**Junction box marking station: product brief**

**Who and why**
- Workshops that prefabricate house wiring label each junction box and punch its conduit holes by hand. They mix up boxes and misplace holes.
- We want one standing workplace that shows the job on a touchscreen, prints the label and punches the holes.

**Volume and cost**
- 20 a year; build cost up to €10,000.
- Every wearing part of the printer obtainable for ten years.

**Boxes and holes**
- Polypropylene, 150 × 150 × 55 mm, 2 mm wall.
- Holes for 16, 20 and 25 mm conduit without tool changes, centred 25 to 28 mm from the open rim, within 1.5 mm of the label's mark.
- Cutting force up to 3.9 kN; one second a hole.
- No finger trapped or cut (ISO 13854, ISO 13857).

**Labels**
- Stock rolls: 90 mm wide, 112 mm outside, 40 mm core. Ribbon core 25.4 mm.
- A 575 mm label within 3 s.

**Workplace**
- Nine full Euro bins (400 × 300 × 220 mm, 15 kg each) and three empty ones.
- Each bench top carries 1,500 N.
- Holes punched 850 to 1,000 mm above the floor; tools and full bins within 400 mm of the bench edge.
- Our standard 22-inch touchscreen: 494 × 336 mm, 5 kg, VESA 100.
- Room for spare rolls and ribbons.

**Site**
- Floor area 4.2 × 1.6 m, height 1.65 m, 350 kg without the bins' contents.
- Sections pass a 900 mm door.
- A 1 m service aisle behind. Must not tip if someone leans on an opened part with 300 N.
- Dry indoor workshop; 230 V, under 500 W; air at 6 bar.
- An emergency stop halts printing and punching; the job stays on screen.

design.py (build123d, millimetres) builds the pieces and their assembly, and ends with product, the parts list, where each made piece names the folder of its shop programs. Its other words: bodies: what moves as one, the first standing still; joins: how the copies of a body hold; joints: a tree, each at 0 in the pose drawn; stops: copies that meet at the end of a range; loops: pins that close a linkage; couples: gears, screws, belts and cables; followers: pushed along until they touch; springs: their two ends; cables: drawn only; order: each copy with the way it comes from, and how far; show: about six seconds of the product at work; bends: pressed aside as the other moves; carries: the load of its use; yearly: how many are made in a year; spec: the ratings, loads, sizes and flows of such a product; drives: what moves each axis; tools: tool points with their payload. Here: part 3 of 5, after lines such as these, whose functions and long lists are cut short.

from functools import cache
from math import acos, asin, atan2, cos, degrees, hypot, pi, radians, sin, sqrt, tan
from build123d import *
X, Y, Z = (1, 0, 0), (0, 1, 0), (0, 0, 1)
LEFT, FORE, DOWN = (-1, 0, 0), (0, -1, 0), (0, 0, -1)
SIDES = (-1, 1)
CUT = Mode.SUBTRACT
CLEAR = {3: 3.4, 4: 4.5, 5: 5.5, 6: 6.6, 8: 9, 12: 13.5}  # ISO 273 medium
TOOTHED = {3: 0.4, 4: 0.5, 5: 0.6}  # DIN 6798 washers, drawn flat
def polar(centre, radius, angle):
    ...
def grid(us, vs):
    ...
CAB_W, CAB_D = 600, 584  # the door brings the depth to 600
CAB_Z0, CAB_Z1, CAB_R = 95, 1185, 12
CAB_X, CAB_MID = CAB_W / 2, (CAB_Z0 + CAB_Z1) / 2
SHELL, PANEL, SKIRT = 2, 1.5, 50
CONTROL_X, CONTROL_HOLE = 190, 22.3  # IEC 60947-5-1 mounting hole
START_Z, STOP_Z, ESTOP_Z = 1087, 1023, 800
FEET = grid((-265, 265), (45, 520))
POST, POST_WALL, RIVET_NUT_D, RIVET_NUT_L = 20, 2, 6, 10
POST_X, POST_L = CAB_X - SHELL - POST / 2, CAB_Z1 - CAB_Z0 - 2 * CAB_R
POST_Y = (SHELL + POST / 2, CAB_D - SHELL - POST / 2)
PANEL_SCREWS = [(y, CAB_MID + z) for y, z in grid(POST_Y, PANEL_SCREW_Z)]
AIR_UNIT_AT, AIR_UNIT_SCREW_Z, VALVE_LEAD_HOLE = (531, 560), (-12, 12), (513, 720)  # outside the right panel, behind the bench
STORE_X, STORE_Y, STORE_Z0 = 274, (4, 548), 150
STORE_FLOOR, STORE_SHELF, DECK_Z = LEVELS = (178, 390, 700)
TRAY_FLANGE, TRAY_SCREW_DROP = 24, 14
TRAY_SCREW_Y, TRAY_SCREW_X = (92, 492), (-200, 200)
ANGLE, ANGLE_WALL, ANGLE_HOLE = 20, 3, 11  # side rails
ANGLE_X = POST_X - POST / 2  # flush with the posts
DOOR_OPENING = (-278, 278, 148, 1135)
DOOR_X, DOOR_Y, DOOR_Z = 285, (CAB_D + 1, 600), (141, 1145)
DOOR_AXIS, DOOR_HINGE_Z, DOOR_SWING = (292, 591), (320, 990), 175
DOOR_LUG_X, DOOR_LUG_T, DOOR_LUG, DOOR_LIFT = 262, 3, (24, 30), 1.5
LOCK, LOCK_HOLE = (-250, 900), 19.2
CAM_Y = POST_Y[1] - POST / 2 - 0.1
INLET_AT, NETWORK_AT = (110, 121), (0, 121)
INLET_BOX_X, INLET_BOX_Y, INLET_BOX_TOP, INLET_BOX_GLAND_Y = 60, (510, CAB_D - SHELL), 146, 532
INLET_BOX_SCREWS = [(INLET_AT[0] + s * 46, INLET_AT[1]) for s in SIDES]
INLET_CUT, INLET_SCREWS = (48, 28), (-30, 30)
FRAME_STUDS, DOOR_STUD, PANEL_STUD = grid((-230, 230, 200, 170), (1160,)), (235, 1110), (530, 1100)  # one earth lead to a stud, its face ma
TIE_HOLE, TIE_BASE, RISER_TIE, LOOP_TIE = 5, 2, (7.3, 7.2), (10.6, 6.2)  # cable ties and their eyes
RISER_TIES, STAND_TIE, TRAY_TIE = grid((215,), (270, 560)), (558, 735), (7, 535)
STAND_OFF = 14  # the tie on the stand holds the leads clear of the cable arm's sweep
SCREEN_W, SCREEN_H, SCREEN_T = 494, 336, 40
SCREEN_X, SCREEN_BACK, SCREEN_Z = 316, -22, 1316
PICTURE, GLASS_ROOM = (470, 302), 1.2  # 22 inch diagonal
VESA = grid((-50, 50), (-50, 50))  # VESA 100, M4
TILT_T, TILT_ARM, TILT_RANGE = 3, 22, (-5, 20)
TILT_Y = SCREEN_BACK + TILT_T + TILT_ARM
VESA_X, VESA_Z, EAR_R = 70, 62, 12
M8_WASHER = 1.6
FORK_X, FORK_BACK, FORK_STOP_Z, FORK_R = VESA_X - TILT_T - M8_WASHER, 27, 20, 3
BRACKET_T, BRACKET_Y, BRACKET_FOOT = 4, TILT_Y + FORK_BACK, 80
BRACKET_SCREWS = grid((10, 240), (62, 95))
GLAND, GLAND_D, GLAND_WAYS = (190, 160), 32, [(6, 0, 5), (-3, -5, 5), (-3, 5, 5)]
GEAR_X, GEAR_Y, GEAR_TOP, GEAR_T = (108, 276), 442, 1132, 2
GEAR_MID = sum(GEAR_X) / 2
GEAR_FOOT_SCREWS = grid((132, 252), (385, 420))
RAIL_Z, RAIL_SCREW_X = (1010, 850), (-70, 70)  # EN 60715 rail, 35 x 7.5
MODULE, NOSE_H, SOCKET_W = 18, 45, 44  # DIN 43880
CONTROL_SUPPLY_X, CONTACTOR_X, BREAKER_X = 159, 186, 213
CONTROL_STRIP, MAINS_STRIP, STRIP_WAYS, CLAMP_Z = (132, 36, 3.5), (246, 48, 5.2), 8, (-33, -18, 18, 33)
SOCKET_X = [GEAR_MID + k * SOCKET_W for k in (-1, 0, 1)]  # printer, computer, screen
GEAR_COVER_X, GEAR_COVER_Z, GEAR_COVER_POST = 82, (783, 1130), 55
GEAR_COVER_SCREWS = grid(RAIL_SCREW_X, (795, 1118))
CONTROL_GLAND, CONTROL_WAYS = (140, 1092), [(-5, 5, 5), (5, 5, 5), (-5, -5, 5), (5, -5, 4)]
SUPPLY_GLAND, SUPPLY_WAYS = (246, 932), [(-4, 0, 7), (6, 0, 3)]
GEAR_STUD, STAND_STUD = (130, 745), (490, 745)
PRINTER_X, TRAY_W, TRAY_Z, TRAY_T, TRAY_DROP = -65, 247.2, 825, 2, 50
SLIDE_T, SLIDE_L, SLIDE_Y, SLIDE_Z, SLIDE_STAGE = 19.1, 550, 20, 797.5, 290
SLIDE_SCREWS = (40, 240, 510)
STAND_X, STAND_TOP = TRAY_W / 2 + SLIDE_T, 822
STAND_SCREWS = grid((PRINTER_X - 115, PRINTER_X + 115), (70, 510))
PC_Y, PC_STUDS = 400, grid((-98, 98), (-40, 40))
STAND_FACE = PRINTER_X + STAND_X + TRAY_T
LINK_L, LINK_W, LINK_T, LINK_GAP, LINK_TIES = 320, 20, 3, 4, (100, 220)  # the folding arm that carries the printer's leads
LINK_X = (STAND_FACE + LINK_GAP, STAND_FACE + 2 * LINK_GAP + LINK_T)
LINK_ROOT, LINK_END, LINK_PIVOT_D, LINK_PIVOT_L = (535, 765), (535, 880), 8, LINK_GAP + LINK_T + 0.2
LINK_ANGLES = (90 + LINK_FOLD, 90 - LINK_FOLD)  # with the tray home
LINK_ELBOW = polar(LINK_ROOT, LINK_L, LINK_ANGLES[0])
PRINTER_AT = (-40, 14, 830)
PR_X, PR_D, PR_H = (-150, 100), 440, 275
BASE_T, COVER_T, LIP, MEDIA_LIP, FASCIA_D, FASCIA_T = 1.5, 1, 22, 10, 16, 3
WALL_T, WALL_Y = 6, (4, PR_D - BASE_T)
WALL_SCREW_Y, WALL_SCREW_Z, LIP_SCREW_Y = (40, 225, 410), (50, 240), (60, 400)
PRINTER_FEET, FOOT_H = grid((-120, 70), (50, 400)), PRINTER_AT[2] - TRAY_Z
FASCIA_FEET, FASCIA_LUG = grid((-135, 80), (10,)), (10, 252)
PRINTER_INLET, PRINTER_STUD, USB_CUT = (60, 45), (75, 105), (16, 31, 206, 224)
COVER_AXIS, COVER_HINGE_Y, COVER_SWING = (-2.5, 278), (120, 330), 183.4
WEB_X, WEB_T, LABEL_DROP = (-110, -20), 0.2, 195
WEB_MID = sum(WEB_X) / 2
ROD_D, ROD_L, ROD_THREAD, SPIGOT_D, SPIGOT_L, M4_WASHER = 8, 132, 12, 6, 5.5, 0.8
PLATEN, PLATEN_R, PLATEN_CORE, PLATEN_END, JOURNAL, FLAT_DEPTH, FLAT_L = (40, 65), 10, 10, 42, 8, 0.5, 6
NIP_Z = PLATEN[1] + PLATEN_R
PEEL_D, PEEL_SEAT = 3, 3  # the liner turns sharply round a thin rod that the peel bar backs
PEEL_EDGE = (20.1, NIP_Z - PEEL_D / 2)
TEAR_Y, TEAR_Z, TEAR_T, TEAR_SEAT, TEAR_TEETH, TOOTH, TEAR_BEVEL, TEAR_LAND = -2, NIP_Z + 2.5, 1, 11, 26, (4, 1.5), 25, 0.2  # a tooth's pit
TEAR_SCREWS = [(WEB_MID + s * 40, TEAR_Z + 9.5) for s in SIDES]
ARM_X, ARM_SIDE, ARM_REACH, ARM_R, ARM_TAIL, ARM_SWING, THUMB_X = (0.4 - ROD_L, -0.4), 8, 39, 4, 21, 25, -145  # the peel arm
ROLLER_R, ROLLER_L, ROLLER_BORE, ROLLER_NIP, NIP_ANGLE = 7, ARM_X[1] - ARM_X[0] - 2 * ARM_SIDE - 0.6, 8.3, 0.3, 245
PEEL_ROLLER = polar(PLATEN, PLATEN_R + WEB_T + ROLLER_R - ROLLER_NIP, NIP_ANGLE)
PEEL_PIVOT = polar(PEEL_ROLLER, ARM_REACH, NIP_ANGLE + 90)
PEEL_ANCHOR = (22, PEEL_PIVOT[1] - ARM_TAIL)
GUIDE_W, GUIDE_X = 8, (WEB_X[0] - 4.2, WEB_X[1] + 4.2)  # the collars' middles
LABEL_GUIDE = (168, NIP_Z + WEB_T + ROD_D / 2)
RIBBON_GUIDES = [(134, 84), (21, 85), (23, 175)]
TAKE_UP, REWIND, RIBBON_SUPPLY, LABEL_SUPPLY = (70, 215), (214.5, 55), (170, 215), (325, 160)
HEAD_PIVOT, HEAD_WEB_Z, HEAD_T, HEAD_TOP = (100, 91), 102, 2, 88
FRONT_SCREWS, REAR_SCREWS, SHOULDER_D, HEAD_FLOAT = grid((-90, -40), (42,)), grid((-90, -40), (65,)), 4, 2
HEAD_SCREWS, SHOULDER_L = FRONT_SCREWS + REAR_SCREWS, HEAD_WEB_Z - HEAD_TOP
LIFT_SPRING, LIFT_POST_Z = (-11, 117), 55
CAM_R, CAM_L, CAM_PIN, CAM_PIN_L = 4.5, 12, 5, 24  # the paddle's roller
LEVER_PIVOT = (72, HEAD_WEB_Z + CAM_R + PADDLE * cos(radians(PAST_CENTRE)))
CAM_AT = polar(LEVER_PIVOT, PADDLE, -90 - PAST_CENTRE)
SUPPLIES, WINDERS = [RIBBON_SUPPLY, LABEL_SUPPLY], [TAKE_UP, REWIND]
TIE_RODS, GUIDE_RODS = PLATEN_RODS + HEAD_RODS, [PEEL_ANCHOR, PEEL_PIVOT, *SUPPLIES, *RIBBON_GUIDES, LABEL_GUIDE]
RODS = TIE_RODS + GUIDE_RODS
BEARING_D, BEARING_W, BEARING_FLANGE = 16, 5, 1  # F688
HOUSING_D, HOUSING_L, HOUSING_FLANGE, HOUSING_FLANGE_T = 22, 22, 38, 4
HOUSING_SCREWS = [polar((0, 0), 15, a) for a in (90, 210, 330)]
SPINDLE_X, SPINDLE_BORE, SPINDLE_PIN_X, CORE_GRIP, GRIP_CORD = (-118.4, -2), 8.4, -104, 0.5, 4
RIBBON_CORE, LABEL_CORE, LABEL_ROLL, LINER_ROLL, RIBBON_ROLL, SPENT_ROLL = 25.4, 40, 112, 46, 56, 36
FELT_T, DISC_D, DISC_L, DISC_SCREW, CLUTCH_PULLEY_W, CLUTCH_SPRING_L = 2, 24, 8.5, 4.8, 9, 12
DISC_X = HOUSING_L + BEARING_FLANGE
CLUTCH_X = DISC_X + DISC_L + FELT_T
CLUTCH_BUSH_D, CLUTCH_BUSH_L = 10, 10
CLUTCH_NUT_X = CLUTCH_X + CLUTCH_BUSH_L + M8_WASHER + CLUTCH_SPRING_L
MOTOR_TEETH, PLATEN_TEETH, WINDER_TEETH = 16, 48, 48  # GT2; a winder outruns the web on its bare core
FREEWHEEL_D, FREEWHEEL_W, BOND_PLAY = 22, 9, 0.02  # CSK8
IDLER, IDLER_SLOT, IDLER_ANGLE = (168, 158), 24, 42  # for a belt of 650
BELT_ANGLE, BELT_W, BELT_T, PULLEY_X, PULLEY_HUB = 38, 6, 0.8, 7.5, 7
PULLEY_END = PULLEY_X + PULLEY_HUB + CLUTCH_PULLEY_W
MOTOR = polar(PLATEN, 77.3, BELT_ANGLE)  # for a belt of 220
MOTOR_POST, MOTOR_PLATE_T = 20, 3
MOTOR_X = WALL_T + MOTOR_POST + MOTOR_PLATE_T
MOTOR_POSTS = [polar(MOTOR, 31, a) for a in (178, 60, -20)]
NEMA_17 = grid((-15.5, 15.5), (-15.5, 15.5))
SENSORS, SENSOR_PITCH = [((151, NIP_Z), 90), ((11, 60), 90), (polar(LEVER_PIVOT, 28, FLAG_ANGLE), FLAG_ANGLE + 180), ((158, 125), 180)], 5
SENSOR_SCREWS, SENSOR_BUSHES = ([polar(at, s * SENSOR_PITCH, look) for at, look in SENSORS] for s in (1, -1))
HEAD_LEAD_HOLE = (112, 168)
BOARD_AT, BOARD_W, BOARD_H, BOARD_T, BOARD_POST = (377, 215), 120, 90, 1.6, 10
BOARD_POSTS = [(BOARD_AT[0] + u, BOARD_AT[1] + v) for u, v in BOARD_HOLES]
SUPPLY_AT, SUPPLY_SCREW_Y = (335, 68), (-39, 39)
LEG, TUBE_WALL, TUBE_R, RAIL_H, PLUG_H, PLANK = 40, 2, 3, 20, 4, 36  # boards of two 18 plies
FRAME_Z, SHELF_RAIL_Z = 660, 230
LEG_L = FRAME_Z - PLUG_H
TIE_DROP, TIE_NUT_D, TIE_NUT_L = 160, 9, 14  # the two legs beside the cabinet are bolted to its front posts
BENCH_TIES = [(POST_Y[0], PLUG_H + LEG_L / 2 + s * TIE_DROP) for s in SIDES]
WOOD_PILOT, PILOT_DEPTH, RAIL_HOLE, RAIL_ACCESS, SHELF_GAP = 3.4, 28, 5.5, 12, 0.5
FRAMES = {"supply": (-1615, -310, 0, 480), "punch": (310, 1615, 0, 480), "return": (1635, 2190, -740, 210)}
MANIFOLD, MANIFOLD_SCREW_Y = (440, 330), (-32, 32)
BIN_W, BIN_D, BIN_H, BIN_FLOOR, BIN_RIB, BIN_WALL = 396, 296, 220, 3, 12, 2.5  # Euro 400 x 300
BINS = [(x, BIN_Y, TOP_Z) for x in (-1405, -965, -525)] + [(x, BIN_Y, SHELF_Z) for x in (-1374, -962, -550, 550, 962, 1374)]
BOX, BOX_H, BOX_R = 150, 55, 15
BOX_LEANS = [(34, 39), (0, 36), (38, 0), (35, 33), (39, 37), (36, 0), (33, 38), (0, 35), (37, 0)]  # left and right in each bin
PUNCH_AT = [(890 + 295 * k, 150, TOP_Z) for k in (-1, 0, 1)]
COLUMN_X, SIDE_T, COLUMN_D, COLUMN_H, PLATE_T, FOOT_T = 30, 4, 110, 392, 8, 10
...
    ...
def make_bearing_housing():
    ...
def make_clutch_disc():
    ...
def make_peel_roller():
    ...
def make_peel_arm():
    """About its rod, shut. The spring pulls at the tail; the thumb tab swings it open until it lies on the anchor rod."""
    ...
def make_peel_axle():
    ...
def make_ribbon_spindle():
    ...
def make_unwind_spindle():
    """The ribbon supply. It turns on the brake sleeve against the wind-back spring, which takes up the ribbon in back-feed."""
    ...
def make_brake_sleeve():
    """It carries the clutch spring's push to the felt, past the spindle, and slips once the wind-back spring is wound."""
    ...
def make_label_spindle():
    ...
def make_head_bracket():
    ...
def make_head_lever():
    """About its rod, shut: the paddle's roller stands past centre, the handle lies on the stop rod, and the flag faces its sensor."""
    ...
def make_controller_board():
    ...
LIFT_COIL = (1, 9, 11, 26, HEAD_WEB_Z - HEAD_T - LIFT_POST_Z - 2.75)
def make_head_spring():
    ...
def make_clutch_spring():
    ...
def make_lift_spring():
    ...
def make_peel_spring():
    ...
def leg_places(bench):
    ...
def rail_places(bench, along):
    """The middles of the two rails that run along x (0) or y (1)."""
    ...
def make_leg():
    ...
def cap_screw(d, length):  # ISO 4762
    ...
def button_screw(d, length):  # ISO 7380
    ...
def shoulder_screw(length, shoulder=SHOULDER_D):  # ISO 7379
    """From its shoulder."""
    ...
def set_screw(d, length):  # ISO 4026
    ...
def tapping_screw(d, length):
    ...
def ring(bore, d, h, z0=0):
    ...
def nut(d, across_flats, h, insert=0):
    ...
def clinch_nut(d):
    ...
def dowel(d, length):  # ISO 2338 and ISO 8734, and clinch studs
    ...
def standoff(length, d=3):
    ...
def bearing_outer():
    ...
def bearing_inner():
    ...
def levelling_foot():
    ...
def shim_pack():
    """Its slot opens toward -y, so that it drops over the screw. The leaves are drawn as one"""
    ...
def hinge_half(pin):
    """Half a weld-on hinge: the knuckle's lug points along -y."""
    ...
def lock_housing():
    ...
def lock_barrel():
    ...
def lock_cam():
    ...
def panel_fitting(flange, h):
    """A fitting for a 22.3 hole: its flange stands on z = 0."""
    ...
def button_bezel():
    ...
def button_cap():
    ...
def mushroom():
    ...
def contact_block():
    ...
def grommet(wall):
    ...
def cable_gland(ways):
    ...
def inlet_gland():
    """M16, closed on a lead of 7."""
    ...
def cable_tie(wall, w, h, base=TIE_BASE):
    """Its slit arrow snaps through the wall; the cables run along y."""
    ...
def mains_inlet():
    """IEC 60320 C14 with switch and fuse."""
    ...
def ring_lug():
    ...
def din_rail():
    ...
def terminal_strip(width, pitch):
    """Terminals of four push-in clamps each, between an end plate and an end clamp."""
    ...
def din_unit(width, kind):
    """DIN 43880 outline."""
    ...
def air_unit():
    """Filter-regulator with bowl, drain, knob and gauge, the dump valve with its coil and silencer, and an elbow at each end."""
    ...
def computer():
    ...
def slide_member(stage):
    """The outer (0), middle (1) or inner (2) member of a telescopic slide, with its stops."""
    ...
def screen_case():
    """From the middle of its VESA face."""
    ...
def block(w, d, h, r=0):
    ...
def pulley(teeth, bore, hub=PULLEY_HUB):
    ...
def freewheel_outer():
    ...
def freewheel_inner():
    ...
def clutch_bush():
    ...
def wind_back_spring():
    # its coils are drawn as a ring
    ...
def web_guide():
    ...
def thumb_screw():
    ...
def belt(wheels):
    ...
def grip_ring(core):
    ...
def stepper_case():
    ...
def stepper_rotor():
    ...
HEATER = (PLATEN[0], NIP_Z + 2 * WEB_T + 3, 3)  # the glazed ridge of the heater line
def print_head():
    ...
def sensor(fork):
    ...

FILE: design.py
def power_supply():
    with BuildPart() as p:
        slab(X, 0, 30, centred(129, 97))
        slab(X, 14, 30, rect(50, 64.5, -40, 48.5), CUT)  # over its terminals
        holes(X, 29, 30, 4, grid(range(-50, 41, 15), range(-36, 37, 18)))
        holes(X, 0, 5, 3, grid(SUPPLY_SCREW_Y, (0,)))
    return p.part


def cover_leaf(moving):
    s, drop = -1 if moving else 1, PR_H - COVER_AXIS[1]
    with BuildPart() as p:
        slab(Y, -25, 25, rect(2.8 * s, 18 * s, drop, drop + 1))
        for y0, y1 in [(-10, 10)] if moving else [(-25, -10.1), (10.1, 25)]:
            slab(Y, y0, y1, discs(5))
            slab(Y, y0, y1, rect(0.6 * s, 2.8 * s, drop, -1))
        slab(Y, -11, 11, discs(2.6 if moving else 2.5), CUT if moving else Mode.ADD)
    return p.part


def strip(wheels, x=WEB_X):
    with BuildPart() as p:
        slab(X, *x, web(wheels))
    return p.part


ROD_R = ROD_D / 2
# The web is threaded for tear-off, as the long labels that go round a box need it. Peel edge, peel roller and rewind serve the short harness labels.
LABEL_PATH = [(*LABEL_SUPPLY, LABEL_ROLL / 2), (*LABEL_GUIDE, -ROD_R), (TEAR_Y, PEEL_EDGE[1], PEEL_D / 2)]
RIBBON_PATH = [(*RIBBON_SUPPLY, RIBBON_ROLL / 2), (*RIBBON_GUIDES[0], -ROD_R), (*HEATER[:2], -HEATER[2]), *[(*g, -ROD_R) for g in RIBBON_GUIDES[1:]], (*TAKE_UP, SPENT_ROLL / 2)]


def label():
    """The length that has been fed out, still on its liner."""
    z, y = NIP_Z + 2 * WEB_T, -PRINTER_AT[1] - 6
    with BuildPart() as p:
        slab(X, *WEB_X, folded([(PLATEN[0] - 4, z), (y, z), (y, z - LABEL_DROP)], WEB_T, 10))
    return p.part


# ================================================================ bought units of benches and punches
def leg_plug():
    with BuildPart() as p:
        slab(Z, 0, PLUG_H, centred(LEG, LEG, TUBE_R))
        slab(Z, PLUG_H, 18, centred(LEG - 8, LEG - 8, 2))
        for z in (8, 12, 16):  # the thin ribs are wider than the bore, and drawn as they sit in it
            slab(Z, z, z + 0.8, centred(*[LEG - 2 * TUBE_WALL + 0.1] * 2, TUBE_R - TUBE_WALL + 0.05))
        slab(Z, PLUG_H, 18, centred(LEG - 12, LEG - 12, 2), CUT)
    return p.part


def stacking_bin(w):
    """Walls set back behind a rim, two bands, two ribs at each corner of a side and a framed hand hole in each side."""
    band, back = BIN_H - 42, 2 * BIN_RIB
    with BuildPart() as p:
        slab(Z, 0, BIN_H, centred(w - back, BIN_D - back, 8))
        for z, t in ((0, 10), (band, 3), (BIN_H - 3, 3)):
            slab(Z, z, z + t, centred(w, BIN_D, 16))
        for axis, length, depth in ((Y, w, BIN_D), (X, BIN_D, w)):
            for s, inset in grid(SIDES, (21, 52)):
                slab(axis, -depth / 2, depth / 2, rect(s * (length / 2 - inset), s * (length / 2 - inset - 3), 10, BIN_H - 3))
            slab(axis, -depth / 2, depth / 2, outline([(-72, BIN_H - 3), (-72, BIN_H - 80, 12), (72, BIN_H - 80, 12), (72, BIN_H - 3)]))
            slab(axis, -depth / 2, depth / 2, outline([(-62, BIN_H - 72, 4), (62, BIN_H - 72, 4), (62, BIN_H - 34, 30), (-62, BIN_H - 34, 30)]), CUT)
            for s in SIDES:
                slab(axis, s * depth / 2, s * (depth / 2 - BIN_RIB), rect(-69, 69, BIN_H - 28, BIN_H - 3), CUT)
        slab(Z, BIN_FLOOR, BIN_H, centred(w - back - 2 * BIN_WALL, BIN_D - back - 2 * BIN_WALL, 6), CUT)
    return p.part


def junction_box():
    """On edge, open toward -y."""
    y = BOX_H / 2
    with BuildPart() as p:
        slab(Y, -y, y, centred(BOX, BOX, BOX_R))
        slab(Y, -y, y - 2, centred(BOX - 4, BOX - 4, BOX_R - 2), CUT)
        slab(Y, y - 6, y - 2, discs(BOX - 30))  # a round rib on its floor
        holes(Y, y - 6, y - 2, BOX - 34)
        corners = grid(*[(12 - BOX / 2, BOX / 2 - 12)] * 2)
        slab(Y, 3 - y, y - 2, discs(10, corners))
        holes(Y, -y, 0, 4, corners)
        holes(Y, y - 2, y, 7, [polar((0, 0), 48, a) for a in (0, 120, 240)])
    return p.part


def heap(at, w, leans):
    """In a bin: two boxes on edge, and on each a box that stands or leans on the rim."""
    rim, low, reach = w / 2 - BIN_RIB - BIN_WALL, BIN_FLOOR + BOX, (BOX / 2 - BOX_R) * sqrt(2)
    under, over = [], []
    for s, lean in zip(SIDES, leans):
        y, spin = s * (40 if leans[0] % 2 else -40) - 50, Rot(0, 0, 180 * (lean % 3 == 1))
        x, z = rim - BOX / 2 - 12, low + BOX / 2
        if lean:
            corner = rim - (BOX_R + (BIN_H - low - BOX_R) * cos(radians(lean))) / sin(radians(lean)), low + BOX_R
            x, z = polar(corner, reach, lean + 45)
        under.append(Pos(at) * Pos(s * (rim - BOX / 2 - 12), y, low - BOX / 2))
        over.append(Pos(at) * Pos(s * x, y, z) * Rot(0, -s * lean, 0) * spin)
    return under + over


def cleaner_pack():
    with BuildPart() as p:
        slab(Z, 0, 128, centred(112, 60, 3))
        slab(Z, 128, 146, discs(24, [(-28, 0), (28, 0)]))
    return p.part


def manifold():
    with BuildPart() as p:
        slab(Z, -RAIL_H, 0, centred(30, 80, 3))
        slab(X, 15, 27, discs(11, grid((-18, 0, 18), (-RAIL_H / 2,))))
        slab(X, -27, -15, discs(14, [(0, -RAIL_H / 2)]))
        holes(Z, -RAIL_H, 0, RAIL_HOLE, grid((0,), MANIFOLD_SCREW_Y))
    return p.part


AIR_PORTS, OUTLET = ((-8, 15 - CYLINDER_L), (8, -12)), 16  # x, z of the ports: out, in; the height of a flow control's outlet


def cylinder_body():
    """From the middle of its head face; only the last stage's chamber is drawn."""
    with BuildPart() as p:
        slab(Z, -CYLINDER_L, 0, centred(CYLINDER_W, CYLINDER_W, 5))
        for z in range(-CYLINDER_L, 0, CYLINDER_L // CYLINDER_STAGES)[1:]:
            slab(Z, z - 0.5, z + 0.5, centred(56, 56), CUT)
            slab(Z, z - 0.5, z + 0.5, centred(52, 52, 5))
        holes(Y, CYLINDER_W / 2 - PORT_DEPTH, CYLINDER_W / 2, PORT_D, AIR_PORTS)
        holes(Z, -20 - STROKE - 10, -20, 40)
        holes(Z, -20, 0, 12.06)
        holes(Z, -16, 0, 6, ISO_21287)
        holes(Z, -CYLINDER_L, 16 - CYLINDER_L, 6, ISO_21287)
    return p.part


def flow_control():
    """From the cylinder's port. The push-in outlet of its banjo points up, and the needle is set from behind."""
    with BuildPart() as p:
        slab(Y, -5, 0, discs(PORT_D))
        slab(Y, 0, 5, hexagon(13))
        slab(Y, 5, 20, discs(12.5))
        slab(Y, 20, 23, discs(6))
        slab(Y, 21.5, 23, centred(6, 1), CUT)
        slab(Z, 0, OUTLET, discs(11, [(0, AIR_HOLE[1] - CYLINDER_Y - CYLINDER_W / 2)]))
    return p.part


def piston():
    with BuildPart() as p:
        lathe_part([(19.97, -30 - STROKE), (19.97, -20 - STROKE), (6, -20 - STROKE), (6, ROD_OUT), (5, ROD_OUT), (5, ROD_OUT + 22)])
    return p.part


def clevis():
    """ISO 8140, M10 x 1.25, from the middle of its pin."""
    with BuildPart() as p:
        slab(X, -10, 10, outline([(-10, -CLEVIS_L), (10, -CLEVIS_L), (10, 12, 8), (-10, 12, 8)]))
        slab(Y, -10, 10, rect(-5.15, 5.15, -20, 12), CUT)
        holes(X, -10, 10, CLEVIS_PIN)
        holes(Z, -CLEVIS_L, -20, 10)
    return p.part


def clevis_pin():
    with BuildPart() as p:
        lathe_part([(6.5, -12), (6.5, -10), (CLEVIS_PIN / 2, -10), (CLEVIS_PIN / 2, 10.1), (4, 10.1), (4, 11.15), (CLEVIS_PIN / 2, 11.15), (CLEVIS_PIN / 2, 12.5), (4.5, 13)])
    return p.part


def e_clip():  # DIN 6799, for a groove of 8
    with BuildPart() as p:
        lathe_part([(8, 0), (8, 1)], 8, 0)
        slab(Z, 0, 1, rect(0, 8, -3.4, 3.4), CUT)
    return p.part


def start_valve():
    """Its foot lies on the tool block. Supply and both silencers are on the left, the cylinder's ports on the right; the elbows point back."""
    front, port_y, (low, high) = CAP_Y[0] + CAP_WALL, TUBE_Y - 18, VALVE_PORT_Z
    with BuildPart() as p:
        slab(Y, front, BLOCK_Y, rect(-VALVE_W / 2, VALVE_W / 2, *VALVE_SPAN, 2))
        slab(Y, BLOCK_Y - VALVE_FOOT_T, BLOCK_Y, rect(-BLOCK_X, BLOCK_X, VALVE_SPAN[0], VALVE_SPAN[0] + 12, 2))
        holes(Y, BLOCK_Y - VALVE_FOOT_T, BLOCK_Y, CLEAR[4], VALVE_SCREWS)
        slab(Y, front, front + 4, discs(38, [(0, VALVE_Z)]))
        slab(Y, CAP_Y[0] - 6, front, discs(30, [(0, VALVE_Z)]))
        for s, z in ((-1, low), (1, low), (1, high)):
            slab(X, 0, s * TUBE_X, discs(10, [(port_y, z)]))
            slab(Y, port_y - 6, TUBE_Y, discs(11, [(s * TUBE_X, z)]))
        slab(X, 0, -VALVE_W / 2 - 14, discs(8, grid((port_y,), (low - 13, low + 13))))
    return p.part


def valve_button():
    with BuildPart() as p:
        spun([(0, 6), (14.8, 6), (14.8, 10, 2), (0, 11)])
    return p.part


# ================================================================ places
PRINTER, TILT = Pos(PRINTER_AT), Pos(SCREEN_X, TILT_Y, SCREEN_Z)
PUNCHES = [Pos(at) for at in PUNCH_AT]
ACROSS = {-1: LEFT, 1: X}
TRAY_MOUNTS = [(s, y, z - TRAY_SCREW_DROP) for s in SIDES for z in LEVELS for y in TRAY_SCREW_Y]
RAIL_MOUNTS = [(s, y, z - TRAY_SCREW_DROP) for s in SIDES for z in LEVELS[::2] for y in TRAY_SCREW_Y]
BACK_MOUNTS = [(x, z - TRAY_SCREW_DROP) for z in LEVELS for x in TRAY_SCREW_X]
BEARINGS = [(0, PLATEN, X), (-ROD_L, PLATEN, LEFT)] + [(x, w, way) for w in WINDERS for x, way in ((0, X), (HOUSING_L, LEFT))]
HEAPS = [heap(at, BIN_W, leans) for at, leans in zip(BINS, BOX_LEANS)]
ROLL_W = WEB_X[1] - WEB_X[0]
SPARE_X, SPARE_Y = (46, 165), 70
SPARE_TOP = (SPARE_X[1] - sqrt(LABEL_ROLL**2 - ROLL_W**2), STORE_FLOOR + ROLL_W + LABEL_ROLL / 2)


def shaft(x, at, way=X):
    """On a line across the printer, through at = (y, z)."""
    return PRINTER * seat((x, *at), way)


def radial(x, at, r):
    return PRINTER * seat((x, at[0] + r, at[1]), Y)


def punches(*places):
    return [p * q for p in PUNCHES for q in places]


def rails(bench, along):
    return [Pos(x, y, z - RAIL_H / 2) * Rot(0, 0, 90 * along) for z in (SHELF_RAIL_Z, FRAME_Z) for x, y in rail_places(bench, along)]


def slides(x):
    return [Pos(PRINTER_X + s * x, SLIDE_Y, SLIDE_Z) * Rot(0, 90 + 90 * s, 0) for s in SIDES]


def on_front(y, z):
    return seat((CONTROL_X, y, z), FORE)


def on_back(at, y, way=Y):
    return seat((at[0], y, at[1]), way)


# Each earth point: the sheet that carries it, that sheet's thickness, and the place of its lug
EARTH_POINTS = [
    ("Door", PANEL, on_back(DOOR_STUD, DOOR_Y[1] - PANEL, FORE)), ("Printer base", BASE_T, PRINTER * on_back(PRINTER_STUD, PR_D - BASE_T, FORE)),
    *[(panel, PANEL, seat((s * (CAB_X - SHELL), *PANEL_STUD), ACROSS[-s], (0, s, 0))) for panel, s in zip(("Left panel", "Right panel"), SIDES)],
    ("Gear plate", GEAR_T, seat((GEAR_STUD[0], GEAR_Y, GEAR_STUD[1]), Y, LEFT)), ("Printer stand", TRAY_T, seat((STAND_FACE, *STAND_STUD), X)),
    *[("Rear frame", SHELL, on_back(at, CAB_D - SHELL, FORE)) for at in FRAME_STUDS],
]

LINKS = [Pos(x, *at) * Rot(angle, 0, 0) for x, at, angle in zip(LINK_X, (LINK_ROOT, LINK_ELBOW), LINK_ANGLES)]
TIED_LEGS = [leg_places("supply")[2], leg_places("punch")[0]]


if __name__ == "__main__":
    def each(part, places):
        return [place * part for place in places]

    rocker_place = Pos(0, *PIVOT) * Rot(-ROCK, 0, 0)
    cylinder_place, clevis_place = Pos(0, CYLINDER_Y, CYLINDER_Z), Pos(0, CYLINDER_Y, CLEVIS_PIN_Z)
    buffer_places = punches(*[cylinder_place * Pos(x, y, 0) for x, y in ISO_21287])
    collar_places = punches(*[seat((s * (COLUMN_X - COLLAR_L), *at), ACROSS[s], tuple(Vector(way) * s)) for at, way in ((PIVOT, Y), (TAIL, DOWN)) for s in SIDES])
    valve_place, lock_place = seat((0, CAP_Y[0], VALVE_Z), FORE), on_back(LOCK, DOOR_Y[1])
    punch_place, die_place = Pos(0, RAM_Y, RAM_Z[0]), Pos(0, RAM_Y, DIE_Z[0])
    inlet_places = [on_back(INLET_AT, CAB_D), PRINTER * on_back(PRINTER_INLET, PR_D)]
    earth_places = [place for _, _, place in EARTH_POINTS]
    box_gland_place = seat((INLET_AT[0] + INLET_BOX_X, INLET_BOX_GLAND_Y, INLET_AT[1]), X)
    air_place = Pos(CAB_X - SHELL + PANEL, *AIR_UNIT_AT) * Rot(0, 0, -90)
    gland_places = [Pos(*GLAND, CAB_Z1)] + [on_back(at, GEAR_Y - GEAR_T, FORE) for at in (CONTROL_GLAND, SUPPLY_GLAND)]
    pivot_places = [seat((STAND_FACE, *LINK_ROOT), X), seat((LINK_X[0] + LINK_T, *LINK_ELBOW), X), seat((LINK_X[1], *LINK_END), LEFT)]
    tie_places = [seat((s * (CAB_X - SHELL), *at), ACROSS[s]) for s in SIDES for at in BENCH_TIES]
    tie_reach = FRAMES["punch"][0] - CAB_X + SHELL
    hinge_places = [PRINTER * Pos(COVER_AXIS[0], y, COVER_AXIS[1]) for y in COVER_HINGE_Y]
    pc_places = [Pos(PRINTER_X + x, PC_Y + y, DECK_Z) for x, y in PC_STUDS]
    foot_places = [PRINTER * Pos(x, y, 0) for x, y in PRINTER_FEET]
    wall_places = [PRINTER * seat((WALL_T / 2, y, 0), DOWN) for y in WALL_SCREW_Y] + [PRINTER * on_back((WALL_T / 2, z), PR_D) for z in WALL_SCREW_Z]
    cover_places, lip_places = [PRINTER * Pos(WALL_T / 2, y, PR_H) for y in WALL_SCREW_Y], [shaft(PR_X[1], (y, LIP - 8)) for y in LIP_SCREW_Y]
    rod_places = [shaft(WALL_T, at) for at in RODS] + [shaft(-ROD_L - WALL_T, at, LEFT) for at in TIE_RODS]
    freewheel_places = [shaft(CLUTCH_X, at) for at in (PLATEN, IDLER)]
    bolt_places = punches(*[seat((x, y, -PLANK), DOWN) for x, y in FOOT_BOLTS])
    bearing_places = [shaft(*b) for b in BEARINGS]
    sensor_places = [PRINTER * Pos(0, *at) * Rot(look - 90, 0, 0) for at, look in SENSORS]
    screen_place, motor_place = Pos(SCREEN_X, SCREEN_BACK, SCREEN_Z), shaft(MOTOR_X, MOTOR, LEFT)
    label_roll, rail_top = ring(LABEL_CORE, LABEL_ROLL, ROLL_W), (SHELF_RAIL_Z, FRAME_Z)
    assembly = Compound(children=[
        Location() * make_front(),  # Front-1
        Location() * make_rear_frame(),  # Rear frame-1
        Pos(0, 0, CAB_Z1) * make_roof(),  # Roof-1
        Pos(0, 0, CAB_Z0) * make_floor(),  # Floor-1
        Pos(0, 0, CAB_Z1 - SHELL) * make_roof_doubler(),  # Roof doubler-1
        *each(make_post(), [Pos(s * POST_X, y, CAB_MID) * Rot(0, 0, 90 - 90 * s) for y, s in grid(POST_Y, SIDES)]),  # Post
        *each(make_side_rail(), [Pos(s * ANGLE_X, CAB_D / 2, z - TRAY_SCREW_DROP - ANGLE_HOLE) * Rot(0, 0, 90 - 90 * s) for s, z in grid(SIDES, LEVELS[::2])]),  # Side rail
        *each(make_foot_boss(), [Pos(x, y, CAB_Z0 + SHELL) for x, y in FEET]),  # Foot boss
        *each(levelling_foot(), [Pos(x, y, 0) for x, y in FEET]),  # Levelling foot
        *each(ring(0, 46, 3), [Pos(x, y, 0) for x, y in FEET]),  # Foot pad
        *each(nut(12, 18, 10.8), [seat((x, y, CAB_Z0), DOWN) for x, y in FEET]),  # Foot lock nut
        Pos(SHELL - CAB_X - PANEL, 0, 0) * make_left_panel(),  # Left panel-1
        Pos(CAB_X - SHELL, 0, 0) * make_right_panel(),  # Right panel-1
        *each(ring(4, RIVET_NUT_D, RIVET_NUT_L), [seat((s * (CAB_X - SHELL), *at), ACROSS[-s]) for s in SIDES for at in PANEL_SCREWS]),  # Rivet nut
        *each(button_screw(4, 12), [seat((s * (CAB_X - SHELL + PANEL), *at), ACROSS[s]) for s in SIDES for at in PANEL_SCREWS]),  # Panel screw
        *each(ring(6, TIE_NUT_D, TIE_NUT_L), [p * seat((0, 0, 0), DOWN) for p in tie_places]),  # Bench rivet nut
        *each(ring(CLEAR[6], 14, tie_reach - PANEL), [p * Pos(0, 0, PANEL) for p in tie_places]),  # Bench spacer
        *each(cap_screw(6, 25), [p * Pos(0, 0, tie_reach + TUBE_WALL) for p in tie_places]),  # Bench bolt
        *each(make_store_wall(), [Pos(x, 0, 0) for x in (-STORE_X - PANEL, STORE_X)]),  # Store wall
        Pos(0, STORE_Y[1], 0) * make_store_back(),  # Store back-1
        *each(make_store_shelf(), [Pos(0, 0, z) for z in LEVELS[:2]]),  # Store shelf
        Pos(0, 0, DECK_Z) * make_deck(),  # Deck-1
        *each(clinch_nut(5), [seat((s * (STORE_X - PANEL), y, z), ACROSS[-s]) for s, y, z in TRAY_MOUNTS] + [on_back(at, STORE_Y[1] - PANEL, FORE) for at in BACK_MOUNTS]),  # Store nut
        *each(shim_pack(), [seat((s * (STORE_X + PANEL), y, z), ACROSS[s], (0, s, 0)) for s, y, z in RAIL_MOUNTS]),  # Store shim
        *each(button_screw(5, 12), [seat((s * (ANGLE_X + ANGLE_WALL if (s, y, z) in RAIL_MOUNTS else STORE_X + PANEL), y, z), ACROSS[s]) for s, y, z in TRAY_MOUNTS]),  # Store screw
        *each(button_screw(5, 10), [on_back(at, STORE_Y[1] + PANEL) for at in BACK_MOUNTS]),  # Store back screw
        seat((0, DOOR_Y[1], 0), Y) * make_door(),  # Door-1
        Pos(DOOR_LUG_X, DOOR_Y[1] - PANEL, DOOR_OPENING[3] - DOOR_LIFT) * make_door_lug(),  # Door lug-1
        *each(hinge_half(True), [Pos(*DOOR_AXIS, z) for z in DOOR_HINGE_Z]),  # Door hinge pin
        *each(hinge_half(False), [Pos(*DOOR_AXIS, z) * Rot(0, 0, -90) for z in DOOR_HINGE_Z]),  # Door hinge socket
        lock_place * lock_housing(),  # Lock housing-1
        lock_place * lock_barrel(),  # Lock barrel-1
        lock_place * lock_cam(),  # Lock cam-1
        on_back(LOCK, DOOR_Y[1] - PANEL, FORE) * nut(19, 22, 4),  # Lock nut-1
        on_back(LOCK, CAM_Y - 3, FORE) * ring(4.3, 12, 1),  # Cam washer-1
        on_back(LOCK, CAM_Y - 4, FORE) * cap_screw(4, 8),  # Cam screw-1
        *each(button_bezel(), [on_front(0, z) for z in (START_Z, STOP_Z)]),  # Button bezel
        on_front(0, START_Z) * button_cap(),  # Start button-1
        on_front(0, STOP_Z) * button_cap(),  # Stop button-1
        on_front(0, ESTOP_Z) * ring(CONTROL_HOLE, 85, 2),  # Emergency stop disc-1
        on_front(-2, ESTOP_Z) * mushroom(),  # Emergency stop button-1
        *each(contact_block(), [on_front(0, START_Z), on_front(0, STOP_Z), on_front(-2, ESTOP_Z)]),  # Contact block
        *each(nut(22, 27, 4), [seat((CONTROL_X, SHELL, z), Y) for z in (START_Z, STOP_Z, ESTOP_Z)] + [on_back(NETWORK_AT, CAB_D - SHELL, FORE)]),  # Panel nut
        on_back(NETWORK_AT, CAB_D) * panel_fitting(28, 8),  # Network socket-1
        *each(mains_inlet(), inlet_places),  # Mains inlet
        *each(clinch_nut(3), [p * seat((x, 0, -t), DOWN) for p, t in zip(inlet_places, (SHELL, BASE_T)) for x in INLET_SCREWS]),  # Inlet nut
        *each(button_screw(3, 6), [p * Pos(x, 0, 2.5) for p in inlet_places for x in INLET_SCREWS]),  # Inlet screw
        Pos(INLET_AT[0], 0, INLET_BOX_TOP) * make_inlet_box(),  # Inlet box-1
        *each(clinch_nut(4), [on_back(at, INLET_BOX_Y[1] - PANEL, FORE) for at in INLET_BOX_SCREWS]),  # Inlet box nut
        *each(ring(4.3, 8, TOOTHED[4]), [on_back(at, CAB_D) for at in INLET_BOX_SCREWS]),  # Inlet box washer
        *each(button_screw(4, 8), [on_back(at, CAB_D + TOOTHED[4]) for at in INLET_BOX_SCREWS]),  # Inlet box screw
        box_gland_place * inlet_gland(),  # Inlet gland-1
        box_gland_place * seat((0, 0, -PANEL), DOWN) * nut(16, 22, 5),  # Inlet gland nut-1
        gland_places[0] * cable_gland(GLAND_WAYS),  # Cable gland-1
        gland_places[1] * cable_gland(CONTROL_WAYS),  # Control gland-1
        gland_places[2] * cable_gland(SUPPLY_WAYS),  # Supply gland-1
        *each(nut(GLAND_D, 41, 7), [p * seat((0, 0, -t), DOWN) for p, t in zip(gland_places, (SHELL, GEAR_T, GEAR_T))]),  # Gland nut
        *each(cable_tie(PANEL, *RISER_TIE), [on_back(at, STORE_Y[1] + PANEL) for at in RISER_TIES]),  # Riser tie
        Pos(*TRAY_TIE, TRAY_Z) * cable_tie(TRAY_T, *LOOP_TIE),  # Loop tie-1
        seat((STAND_FACE, *STAND_TIE), X) * cable_tie(TRAY_T, *LOOP_TIE, STAND_OFF),  # Stand-off tie-1
        *each(make_arm_link(), LINKS),  # Arm link
        Location() * make_arm_bracket(),  # Arm bracket-1
        *each(make_arm_pivot(), pivot_places),  # Arm pivot
        *each(button_screw(5, 20), [p * seat((0, 0, -t), DOWN) for p, t in zip(pivot_places, (TRAY_T, LINK_T, LINK_T))]),  # Arm screw
        *each(ring(5.3, 10, 1), [p * Pos(0, 0, LINK_PIVOT_L) for p in pivot_places]),  # Arm washer
        *each(nut(5, 8, 4.7, 1.5), [p * Pos(0, 0, LINK_PIVOT_L + 1) for p in pivot_places]),  # Arm nut
        *each(cable_tie(LINK_T, *LOOP_TIE), [link * seat((LINK_T, y, 0), X, Z) for link in LINKS for y in LINK_TIES]),  # Arm tie
        seat((CAB_X - SHELL + PANEL, *VALVE_LEAD_HOLE), X) * grommet(PANEL),  # Panel grommet-1
        *each(dowel(5, 12), [place * Pos(0, 0, -t) for _, t, place in EARTH_POINTS]),  # Earth stud
        *each(ring_lug(), earth_places),  # Earth lug
        *each(ring(5.3, 10, TOOTHED[5]), [p * Pos(0, 0, 1) for p in earth_places]),  # Earth toothed washer
        *each(nut(5, 8, 4.7), [p * Pos(0, 0, 1 + TOOTHED[5]) for p in earth_places]),  # Earth nut
        Location() * make_gear_plate(),  # Gear plate-1
        *each(din_rail(), [Pos(GEAR_MID, GEAR_Y, z) for z in RAIL_Z]),  # DIN rail
        *each(clinch_nut(4), [on_back((GEAR_MID + x, z), GEAR_Y - GEAR_T, FORE) for x, z in grid(RAIL_SCREW_X, RAIL_Z) + GEAR_COVER_SCREWS]),  # Gear plate nut
        *each(button_screw(4, 6), [seat((GEAR_MID + x, GEAR_Y + 1, z), Y) for z, x in grid(RAIL_Z, RAIL_SCREW_X)]),  # DIN rail screw
        Pos(BREAKER_X, GEAR_Y, RAIL_Z[0]) * din_unit(MODULE, "breaker"),  # Breaker-1
        Pos(CONTACTOR_X, GEAR_Y, RAIL_Z[0]) * din_unit(2 * MODULE, "contactor"),  # Contactor-1
        Pos(CONTROL_SUPPLY_X, GEAR_Y, RAIL_Z[0]) * din_unit(MODULE, "supply"),  # Control supply-1
        Pos(CONTROL_STRIP[0], GEAR_Y, RAIL_Z[0]) * terminal_strip(*CONTROL_STRIP[1:]),  # Control terminals-1
        Pos(MAINS_STRIP[0], GEAR_Y, RAIL_Z[0]) * terminal_strip(*MAINS_STRIP[1:]),  # Mains terminals-1
        *each(din_unit(SOCKET_W, "socket"), [Pos(x, GEAR_Y, RAIL_Z[1]) for x in SOCKET_X]),  # Mains socket
        *each(standoff(GEAR_COVER_POST, 4), [on_back((GEAR_MID + x, z), GEAR_Y) for x, z in GEAR_COVER_SCREWS]),  # Cover standoff
        on_back((GEAR_MID, 0), GEAR_Y + GEAR_COVER_POST + PANEL) * make_switchgear_cover(),  # Switchgear cover-1
        *each(button_screw(4, 8), [on_back((GEAR_MID + x, z), GEAR_Y + GEAR_COVER_POST + PANEL) for x, z in GEAR_COVER_SCREWS]),  # Switchgear cover screw
        air_place * air_unit(),  # Air service unit-1
        *each(clinch_nut(4), [air_place * on_back((0, z), -PANEL, FORE) for z in AIR_UNIT_SCREW_Z]),  # Air unit nut
        *each(cap_screw(4, 45), [air_place * on_back((0, z), 40) for z in AIR_UNIT_SCREW_Z]),  # Air unit screw
        Location() * make_printer_stand(),  # Printer stand-1
        *each(clinch_nut(5), [Pos(x, y, DECK_Z + TRAY_T) for x, y in STAND_SCREWS + GEAR_FOOT_SCREWS]),  # Deck nut
        *each(button_screw(5, 10), [seat((x, y, DECK_Z - PANEL), DOWN) for x, y in STAND_SCREWS + GEAR_FOOT_SCREWS]),  # Deck screw
        Pos(PRINTER_X, PC_Y, DECK_Z + TRAY_T) * computer(),  # Computer-1
        *each(dowel(5, 12), pc_places),  # Computer stud
        *each(nut(5, 8, 4.7), [p * Pos(0, 0, TRAY_T + 2) for p in pc_places]),  # Computer nut
        *each(slide_member(0), slides(STAND_X)),  # Slide outer member
        *each(slide_member(1), slides(STAND_X)),  # Slide middle member
        *each(slide_member(2), slides(STAND_X)),  # Slide inner member
        *each(button_screw(4, 6), [seat((PRINTER_X + s * (STAND_X + TRAY_T), SLIDE_Y + y, SLIDE_Z), ACROSS[s]) for s, y in grid(SIDES, SLIDE_SCREWS)]),  # Stand screw
        *each(button_screw(4, 6), [seat((PRINTER_X + s * (TRAY_W / 2 - TRAY_T), SLIDE_Y + y, SLIDE_Z), ACROSS[-s]) for s, y in grid(SIDES, SLIDE_SCREWS)]),  # Tray screw
        Location() * make_printer_tray(),  # Printer tray-1
        Location() * make_screen_bracket(),  # Screen bracket-1
        *each(button_screw(6, 12), [Pos(x, y, CAB_Z1 + BRACKET_T) for x, y in BRACKET_SCREWS]),  # Bracket screw
        TILT * make_tilt_fork(),  # Tilt fork-1
        TILT * make_vesa_plate(),  # VESA plate-1
        *each(ring(8.4, 16, M8_WASHER), [TILT * seat((s * x, 0, 0), ACROSS[s]) for x, s in grid((FORK_X, VESA_X), SIDES)]),  # Friction washer
        *each(cap_screw(8, 20), [TILT * seat((s * (VESA_X + M8_WASHER), 0, 0), ACROSS[s]) for s in SIDES]),  # Tilt bolt
        *each(nut(8, 13, 6.8, 2.4), [TILT * seat((s * (FORK_X - TILT_T), 0, 0), ACROSS[-s]) for s in SIDES]),  # Tilt nut
        screen_place * screen_case(),  # Touchscreen-1
        screen_place * seat((0, 3 - SCREEN_T, 0), FORE) * block(*PICTURE, 2.5),  # Touchscreen glass-1
        *each(cap_screw(4, 10), [screen_place * on_back(at, TILT_T) for at in VESA]),  # VESA screw
        PRINTER * make_printer_base(),  # Printer base-1
        *each(ring(4.5, 20, FOOT_H, -FOOT_H), foot_places),  # Printer foot
        *each(clinch_nut(4), [p * Pos(0, 0, BASE_T) for p in foot_places]),  # Printer foot nut
        *each(ring(4.3, 8, TOOTHED[4]), [p * seat((0, 0, -FOOT_H - TRAY_T), DOWN) for p in foot_places]),  # Foot toothed washer
        *each(cap_screw(4, 12), [p * seat((0, 0, -FOOT_H - TRAY_T - TOOTHED[4]), DOWN) for p in foot_places]),  # Printer foot screw
        PRINTER * make_centre_wall(),  # Centre wall-1
        *each(ring(3.2, 6, TOOTHED[3]), wall_places + cover_places + lip_places),  # Printer toothed washer
        *each(button_screw(3, 8), [p * Pos(0, 0, TOOTHED[3]) for p in wall_places]),  # Wall screw
        PRINTER * make_fascia(),  # Printer fascia-1
        *each(tapping_screw(2.9, 13), [PRINTER * seat((x, y, 0), DOWN) for x, y in FASCIA_FEET] + [shaft(0, FASCIA_LUG, LEFT)]),  # Fascia screw
        PRINTER * make_tear_bar(),  # Tear bar-1
        *each(tapping_screw(2.9, 9.5), [PRINTER * on_back(at, TEAR_SEAT + TEAR_T) for at in TEAR_SCREWS]),  # Tear bar screw
        PRINTER * make_electronics_cover(),  # Electronics cover-1
        *each(button_screw(3, 8), [p * Pos(0, 0, TOOTHED[3]) for p in cover_places]),  # Printer cover screw
        *each(clinch_nut(3), [shaft(PR_X[1] - COVER_T - BASE_T, (y, LIP - 8), LEFT) for y in LIP_SCREW_Y]),  # Lip nut
        *each(button_screw(3, 6), [p * Pos(0, 0, TOOTHED[3]) for p in lip_places]),  # Lip screw
        PRINTER * make_media_cover(),  # Media cover-1
        *each(cover_leaf(False), hinge_places),  # Fixed hinge leaf
        *each(cover_leaf(True), hinge_places),  # Moving hinge leaf
        *each(make_tie_rod(), [shaft(-ROD_L, at) for at in TIE_RODS]),  # Tie rod
        *each(make_guide_rod(), [shaft(-ROD_L, at) for at in GUIDE_RODS]),  # Guide rod
        *each(ring(4.3, 9, M4_WASHER), rod_places),  # Rod washer
        *each(cap_screw(4, 12), [p * Pos(0, 0, M4_WASHER) for p in rod_places]),  # Rod screw
        *each(web_guide(), [shaft(x, LABEL_GUIDE) for x in GUIDE_X]),  # Web guide
        *each(thumb_screw(), [PRINTER * Pos(x, LABEL_GUIDE[0], LABEL_GUIDE[1] + ROD_D / 2 + 8) for x in GUIDE_X]),  # Guide thumb screw
        shaft(0, PEEL_EDGE) * make_peel_edge(),  # Peel edge-1
        shaft(WALL_T, HEAD_LEAD_HOLE) * grommet(WALL_T),  # Wall grommet-1
        PRINTER * Pos(-ROD_L, 0, 0) * make_platen_cheek(),  # Platen cheek-1
        PRINTER * Pos(-ROD_L, 0, 0) * make_head_cheek(),  # Head cheek-1
        *each(bearing_outer(), bearing_places),  # Bearing outer ring
        *each(bearing_inner(), bearing_places),  # Bearing inner ring
        shaft(0, PLATEN) * make_platen_shaft(),  # Platen shaft-1
        shaft(WEB_MID - 56, PLATEN) * ring(PLATEN_CORE, 2 * PLATEN_R, 112),  # Platen sleeve-1
        PRINTER * Pos(0, *PEEL_PIVOT) * make_peel_arm(),  # Peel arm-1
        shaft(0, PEEL_ROLLER) * make_peel_axle(),  # Peel axle-1
        shaft((ARM_X[0] + ARM_X[1] - ROLLER_L) / 2, PEEL_ROLLER) * make_peel_roller(),  # Peel roller-1
        radial(WEB_MID, PEEL_ANCHOR, ROD_D / 2) * make_peel_spring(),  # Peel spring-1
        PRINTER * seat((PULLEY_X, *PLATEN), X, Z) * pulley(PLATEN_TEETH, JOURNAL),  # Platen pulley-1
        shaft(BEARING_W - BEARING_FLANGE, PLATEN) * ring(8.1, 10.5, PULLEY_X - BEARING_W + BEARING_FLANGE),  # Platen spacer-1
        shaft(CLUTCH_X + FREEWHEEL_W, PLATEN) * ring(4.3, 12, 1),  # Platen washer-1
        shaft(CLUTCH_X + FREEWHEEL_W + 1, PLATEN) * cap_screw(4, 12),  # Platen screw-1
        shaft(PULLEY_END, PLATEN) * ring(8.2, 12, CLUTCH_X - PULLEY_END),  # Freewheel spacer-1
        *each(freewheel_inner(), freewheel_places),  # Freewheel inner ring
        *each(freewheel_outer(), freewheel_places),  # Freewheel outer ring
        *each(pulley(WINDER_TEETH, FREEWHEEL_D + BOND_PLAY, 0), freewheel_places),  # Freewheel pulley
        shaft(PULLEY_X, MOTOR) * pulley(MOTOR_TEETH, 5),  # Motor pulley-1
        *each(set_screw(3, 4), [PRINTER * Pos(FLAT_X, PLATEN[0], PLATEN[1] + JOURNAL / 2 - FLAT_DEPTH + 4), radial(PULLEY_X + PULLEY_HUB / 2, MOTOR, 6.5)]),  # Pulley set screw
        PRINTER * Pos(PULLEY_X + PULLEY_HUB + 1.5, 0, 0) * belt([(PLATEN, PLATEN_TEETH), (MOTOR, MOTOR_TEETH)]),  # Motor belt-1
        PRINTER * Pos(CLUTCH_X + 1.5, 0, 0) * belt([(at, WINDER_TEETH) for at in (PLATEN, REWIND, IDLER, TAKE_UP)]),  # Winder belt-1
        shaft(WALL_T, IDLER) * make_idler_spacer(),  # Idler spacer-1
        shaft(CLUTCH_X + FREEWHEEL_W, IDLER) * cap_screw(8, 55),  # Idler bolt-1
        shaft(0, IDLER, LEFT) * ring(8.4, 16, M8_WASHER),  # Idler washer-1
        shaft(-M8_WASHER, IDLER, LEFT) * nut(8, 13, 6.8),  # Idler nut-1
        motor_place * stepper_case(),  # Stepper motor-1
        motor_place * stepper_rotor(),  # Stepper rotor-1
        PRINTER * Pos(MOTOR_X - MOTOR_PLATE_T, 0, 0) * make_motor_plate(),  # Motor plate-1
        *each(button_screw(3, 6), [shaft(MOTOR_X - MOTOR_PLATE_T, (MOTOR[0] + u, MOTOR[1] + v), LEFT) for u, v in NEMA_17]),  # Motor screw
        *each(standoff(MOTOR_POST), [shaft(WALL_T, at) for at in MOTOR_POSTS] + [shaft(0, (LIFT_SPRING[1], LIFT_POST_Z), LEFT)]),  # Long standoff
        *each(button_screw(3, 8), [shaft(MOTOR_X, at) for at in MOTOR_POSTS]),  # Motor plate screw
        *each(make_bearing_housing(), [shaft(0, w) for w in WINDERS]),  # Bearing housing
        *each(button_screw(3, 8), [shaft(WALL_T + HOUSING_FLANGE_T, (y + u, z + v)) for y, z in WINDERS for u, v in HOUSING_SCREWS]),  # Housing screw
        *each(make_winder_shaft(), [shaft(0, w) for w in WINDERS]),  # Winder shaft
        shaft(0, TAKE_UP) * make_ribbon_spindle(),  # Ribbon spindle-1
        shaft(0, RIBBON_SUPPLY) * make_unwind_spindle(),  # Unwind spindle-1
        shaft(0, RIBBON_SUPPLY) * make_brake_sleeve(),  # Brake sleeve-1
        shaft(0, RIBBON_SUPPLY) * wind_back_spring(),  # Wind-back spring-1
        *each(make_label_spindle(), [shaft(0, at) for at in (REWIND, LABEL_SUPPLY)]),  # Label spindle
        *each(grip_ring(RIBBON_CORE), [shaft(WEB_MID, at) for at in (TAKE_UP, RIBBON_SUPPLY)]),  # Ribbon grip ring
        *each(grip_ring(LABEL_CORE), [shaft(WEB_MID, at) for at in (REWIND, LABEL_SUPPLY)]),  # Label grip ring
        *each(ring(1.9, 3.08, 14), [radial(SPINDLE_PIN_X, w, -7) for w in WINDERS]),  # Spindle pin
        *each(ring(8.1, 10.5, 1), [shaft(SPINDLE_X[1], w) for w in WINDERS]),  # Spindle shim
        *each(make_clutch_disc(), [shaft(DISC_X, w) for w in WINDERS]),  # Clutch disc
        *each(set_screw(4, 8), [radial(DISC_X + DISC_SCREW, w, DISC_D / 2) for w in WINDERS]),  # Clutch set screw
        *each(ring(8.2, 22, FELT_T), [shaft(CLUTCH_X - FELT_T, w) for w in WINDERS] + [shaft(-FELT_T, s) for s in SUPPLIES]),  # Felt disc
        *each(pulley(WINDER_TEETH, CLUTCH_BUSH_D, 0), [shaft(CLUTCH_X, w) for w in WINDERS]),  # Clutch pulley

        *each(clutch_bush(), [shaft(CLUTCH_X, w) for w in WINDERS]),  # Clutch bush
        *each(ring(8.4, 16, M8_WASHER), [shaft(CLUTCH_X + CLUTCH_BUSH_L, w) for w in WINDERS] + [shaft(SPINDLE_X[0], s, LEFT) for s in SUPPLIES]),  # Thrust washer
        *each(make_clutch_spring(), [shaft(CLUTCH_NUT_X, w, LEFT) for w in WINDERS] + [shaft(-ROD_L, s) for s in SUPPLIES]),  # Clutch spring
        *each(ring(6.4, 12, 1.6), [shaft(CLUTCH_NUT_X, w) for w in WINDERS]),  # Clutch washer
        *each(nut(6, 10, 5.2, 1.8), [shaft(CLUTCH_NUT_X + 1.6, w) for w in WINDERS]),  # Clutch nut
        *each(ring(4.3, 12, 1), [shaft(-ROD_L, s, LEFT) for s in SUPPLIES + [PEEL_PIVOT]]),  # Spindle washer
        *each(button_screw(4, 8), [shaft(-ROD_L - 1, s, LEFT) for s in SUPPLIES + [PEEL_PIVOT]]),  # Spindle screw
        PRINTER * make_head_bracket(),  # Head bracket-1
        PRINTER * print_head(),  # Print head-1
        *each(make_head_spring(), [PRINTER * Pos(x, y, HEAD_TOP) for x, y in HEAD_SCREWS]),  # Head spring
        *each(shoulder_screw(SHOULDER_L + HEAD_FLOAT), [PRINTER * Pos(x, y, HEAD_TOP) for x, y in FRONT_SCREWS]),  # Front head screw
        *each(shoulder_screw(SHOULDER_L), [PRINTER * Pos(x, y, HEAD_TOP) for x, y in REAR_SCREWS]),  # Rear head screw
        PRINTER * Pos(*LIFT_SPRING, HEAD_WEB_Z - HEAD_T - LIFT_COIL[4]) * make_lift_spring(),  # Lift spring-1
        PRINTER * Pos(0, *LEVER_PIVOT) * make_head_lever(),  # Head lever-1
        shaft(WEB_MID - CAM_PIN_L / 2, CAM_AT) * dowel(CAM_PIN, CAM_PIN_L),  # Lever pin-1
        shaft(WEB_MID - CAM_L / 2, CAM_AT) * ring(CAM_PIN + 0.04, 2 * CAM_R, CAM_L),  # Lever roller-1
        sensor_places[0] * sensor(True),  # Gap sensor-1
        *each(sensor(False), sensor_places[1:]),  # Reflex sensor
        *each(cap_screw(3, 10), [shaft(WALL_T, at) for at in SENSOR_SCREWS]),  # Sensor screw
        *each(standoff(BOARD_POST), [shaft(WALL_T, at) for at in BOARD_POSTS]),  # Board standoff
        shaft(WALL_T + BOARD_POST, BOARD_AT) * make_controller_board(),  # Controller board-1
        *each(button_screw(3, 8), [shaft(WALL_T + BOARD_POST + BOARD_T, at) for at in BOARD_POSTS]),  # Board screw
        PRINTER * Pos(WALL_T, *SUPPLY_AT) * power_supply(),  # Power supply-1
        *each(cap_screw(3, 10), [shaft(0, (SUPPLY_AT[0] + y, SUPPLY_AT[1]), LEFT) for y in SUPPLY_SCREW_Y]),  # Power supply screw
        shaft(WEB_X[0], LABEL_SUPPLY) * label_roll,  # Label roll-1
        shaft(WEB_X[0], REWIND) * ring(LABEL_CORE, LINER_ROLL, ROLL_W),  # Liner roll-1
        shaft(WEB_X[0], RIBBON_SUPPLY) * ring(RIBBON_CORE, RIBBON_ROLL, ROLL_W),  # Ribbon roll-1
        shaft(WEB_X[0], TAKE_UP) * ring(RIBBON_CORE, SPENT_ROLL, ROLL_W),  # Spent ribbon roll-1
        PRINTER * strip(LABEL_PATH),  # Label web-1
        PRINTER * strip(RIBBON_PATH),  # Ribbon-1
        PRINTER * label(),  # Label-1
        *each(label_roll, [Pos(SPARE_X[0], SPARE_Y, STORE_FLOOR)] + [seat((x, SPARE_Y - ROLL_W / 2, z), Y) for x, z in ((SPARE_X[1], STORE_FLOOR + LABEL_ROLL / 2), SPARE_TOP)]),  # Spare label roll
        *each(block(44, 30, 30, 8), [Pos(x, 150, STORE_FLOOR) for x in (-154, -86)]),  # Harness label pack
        *each(block(64, 100, 78, 1), [Pos(x, 100, STORE_SHELF) for x in (-152, -85, 39)]),  # Ribbon carton
        Pos(160, 80, STORE_SHELF) * cleaner_pack(),  # Cleaner pack-1
        *each(make_leg(), [Pos(*at, PLUG_H + LEG_L / 2) for b in FRAMES for at in leg_places(b) if at not in TIED_LEGS]),  # Bench leg
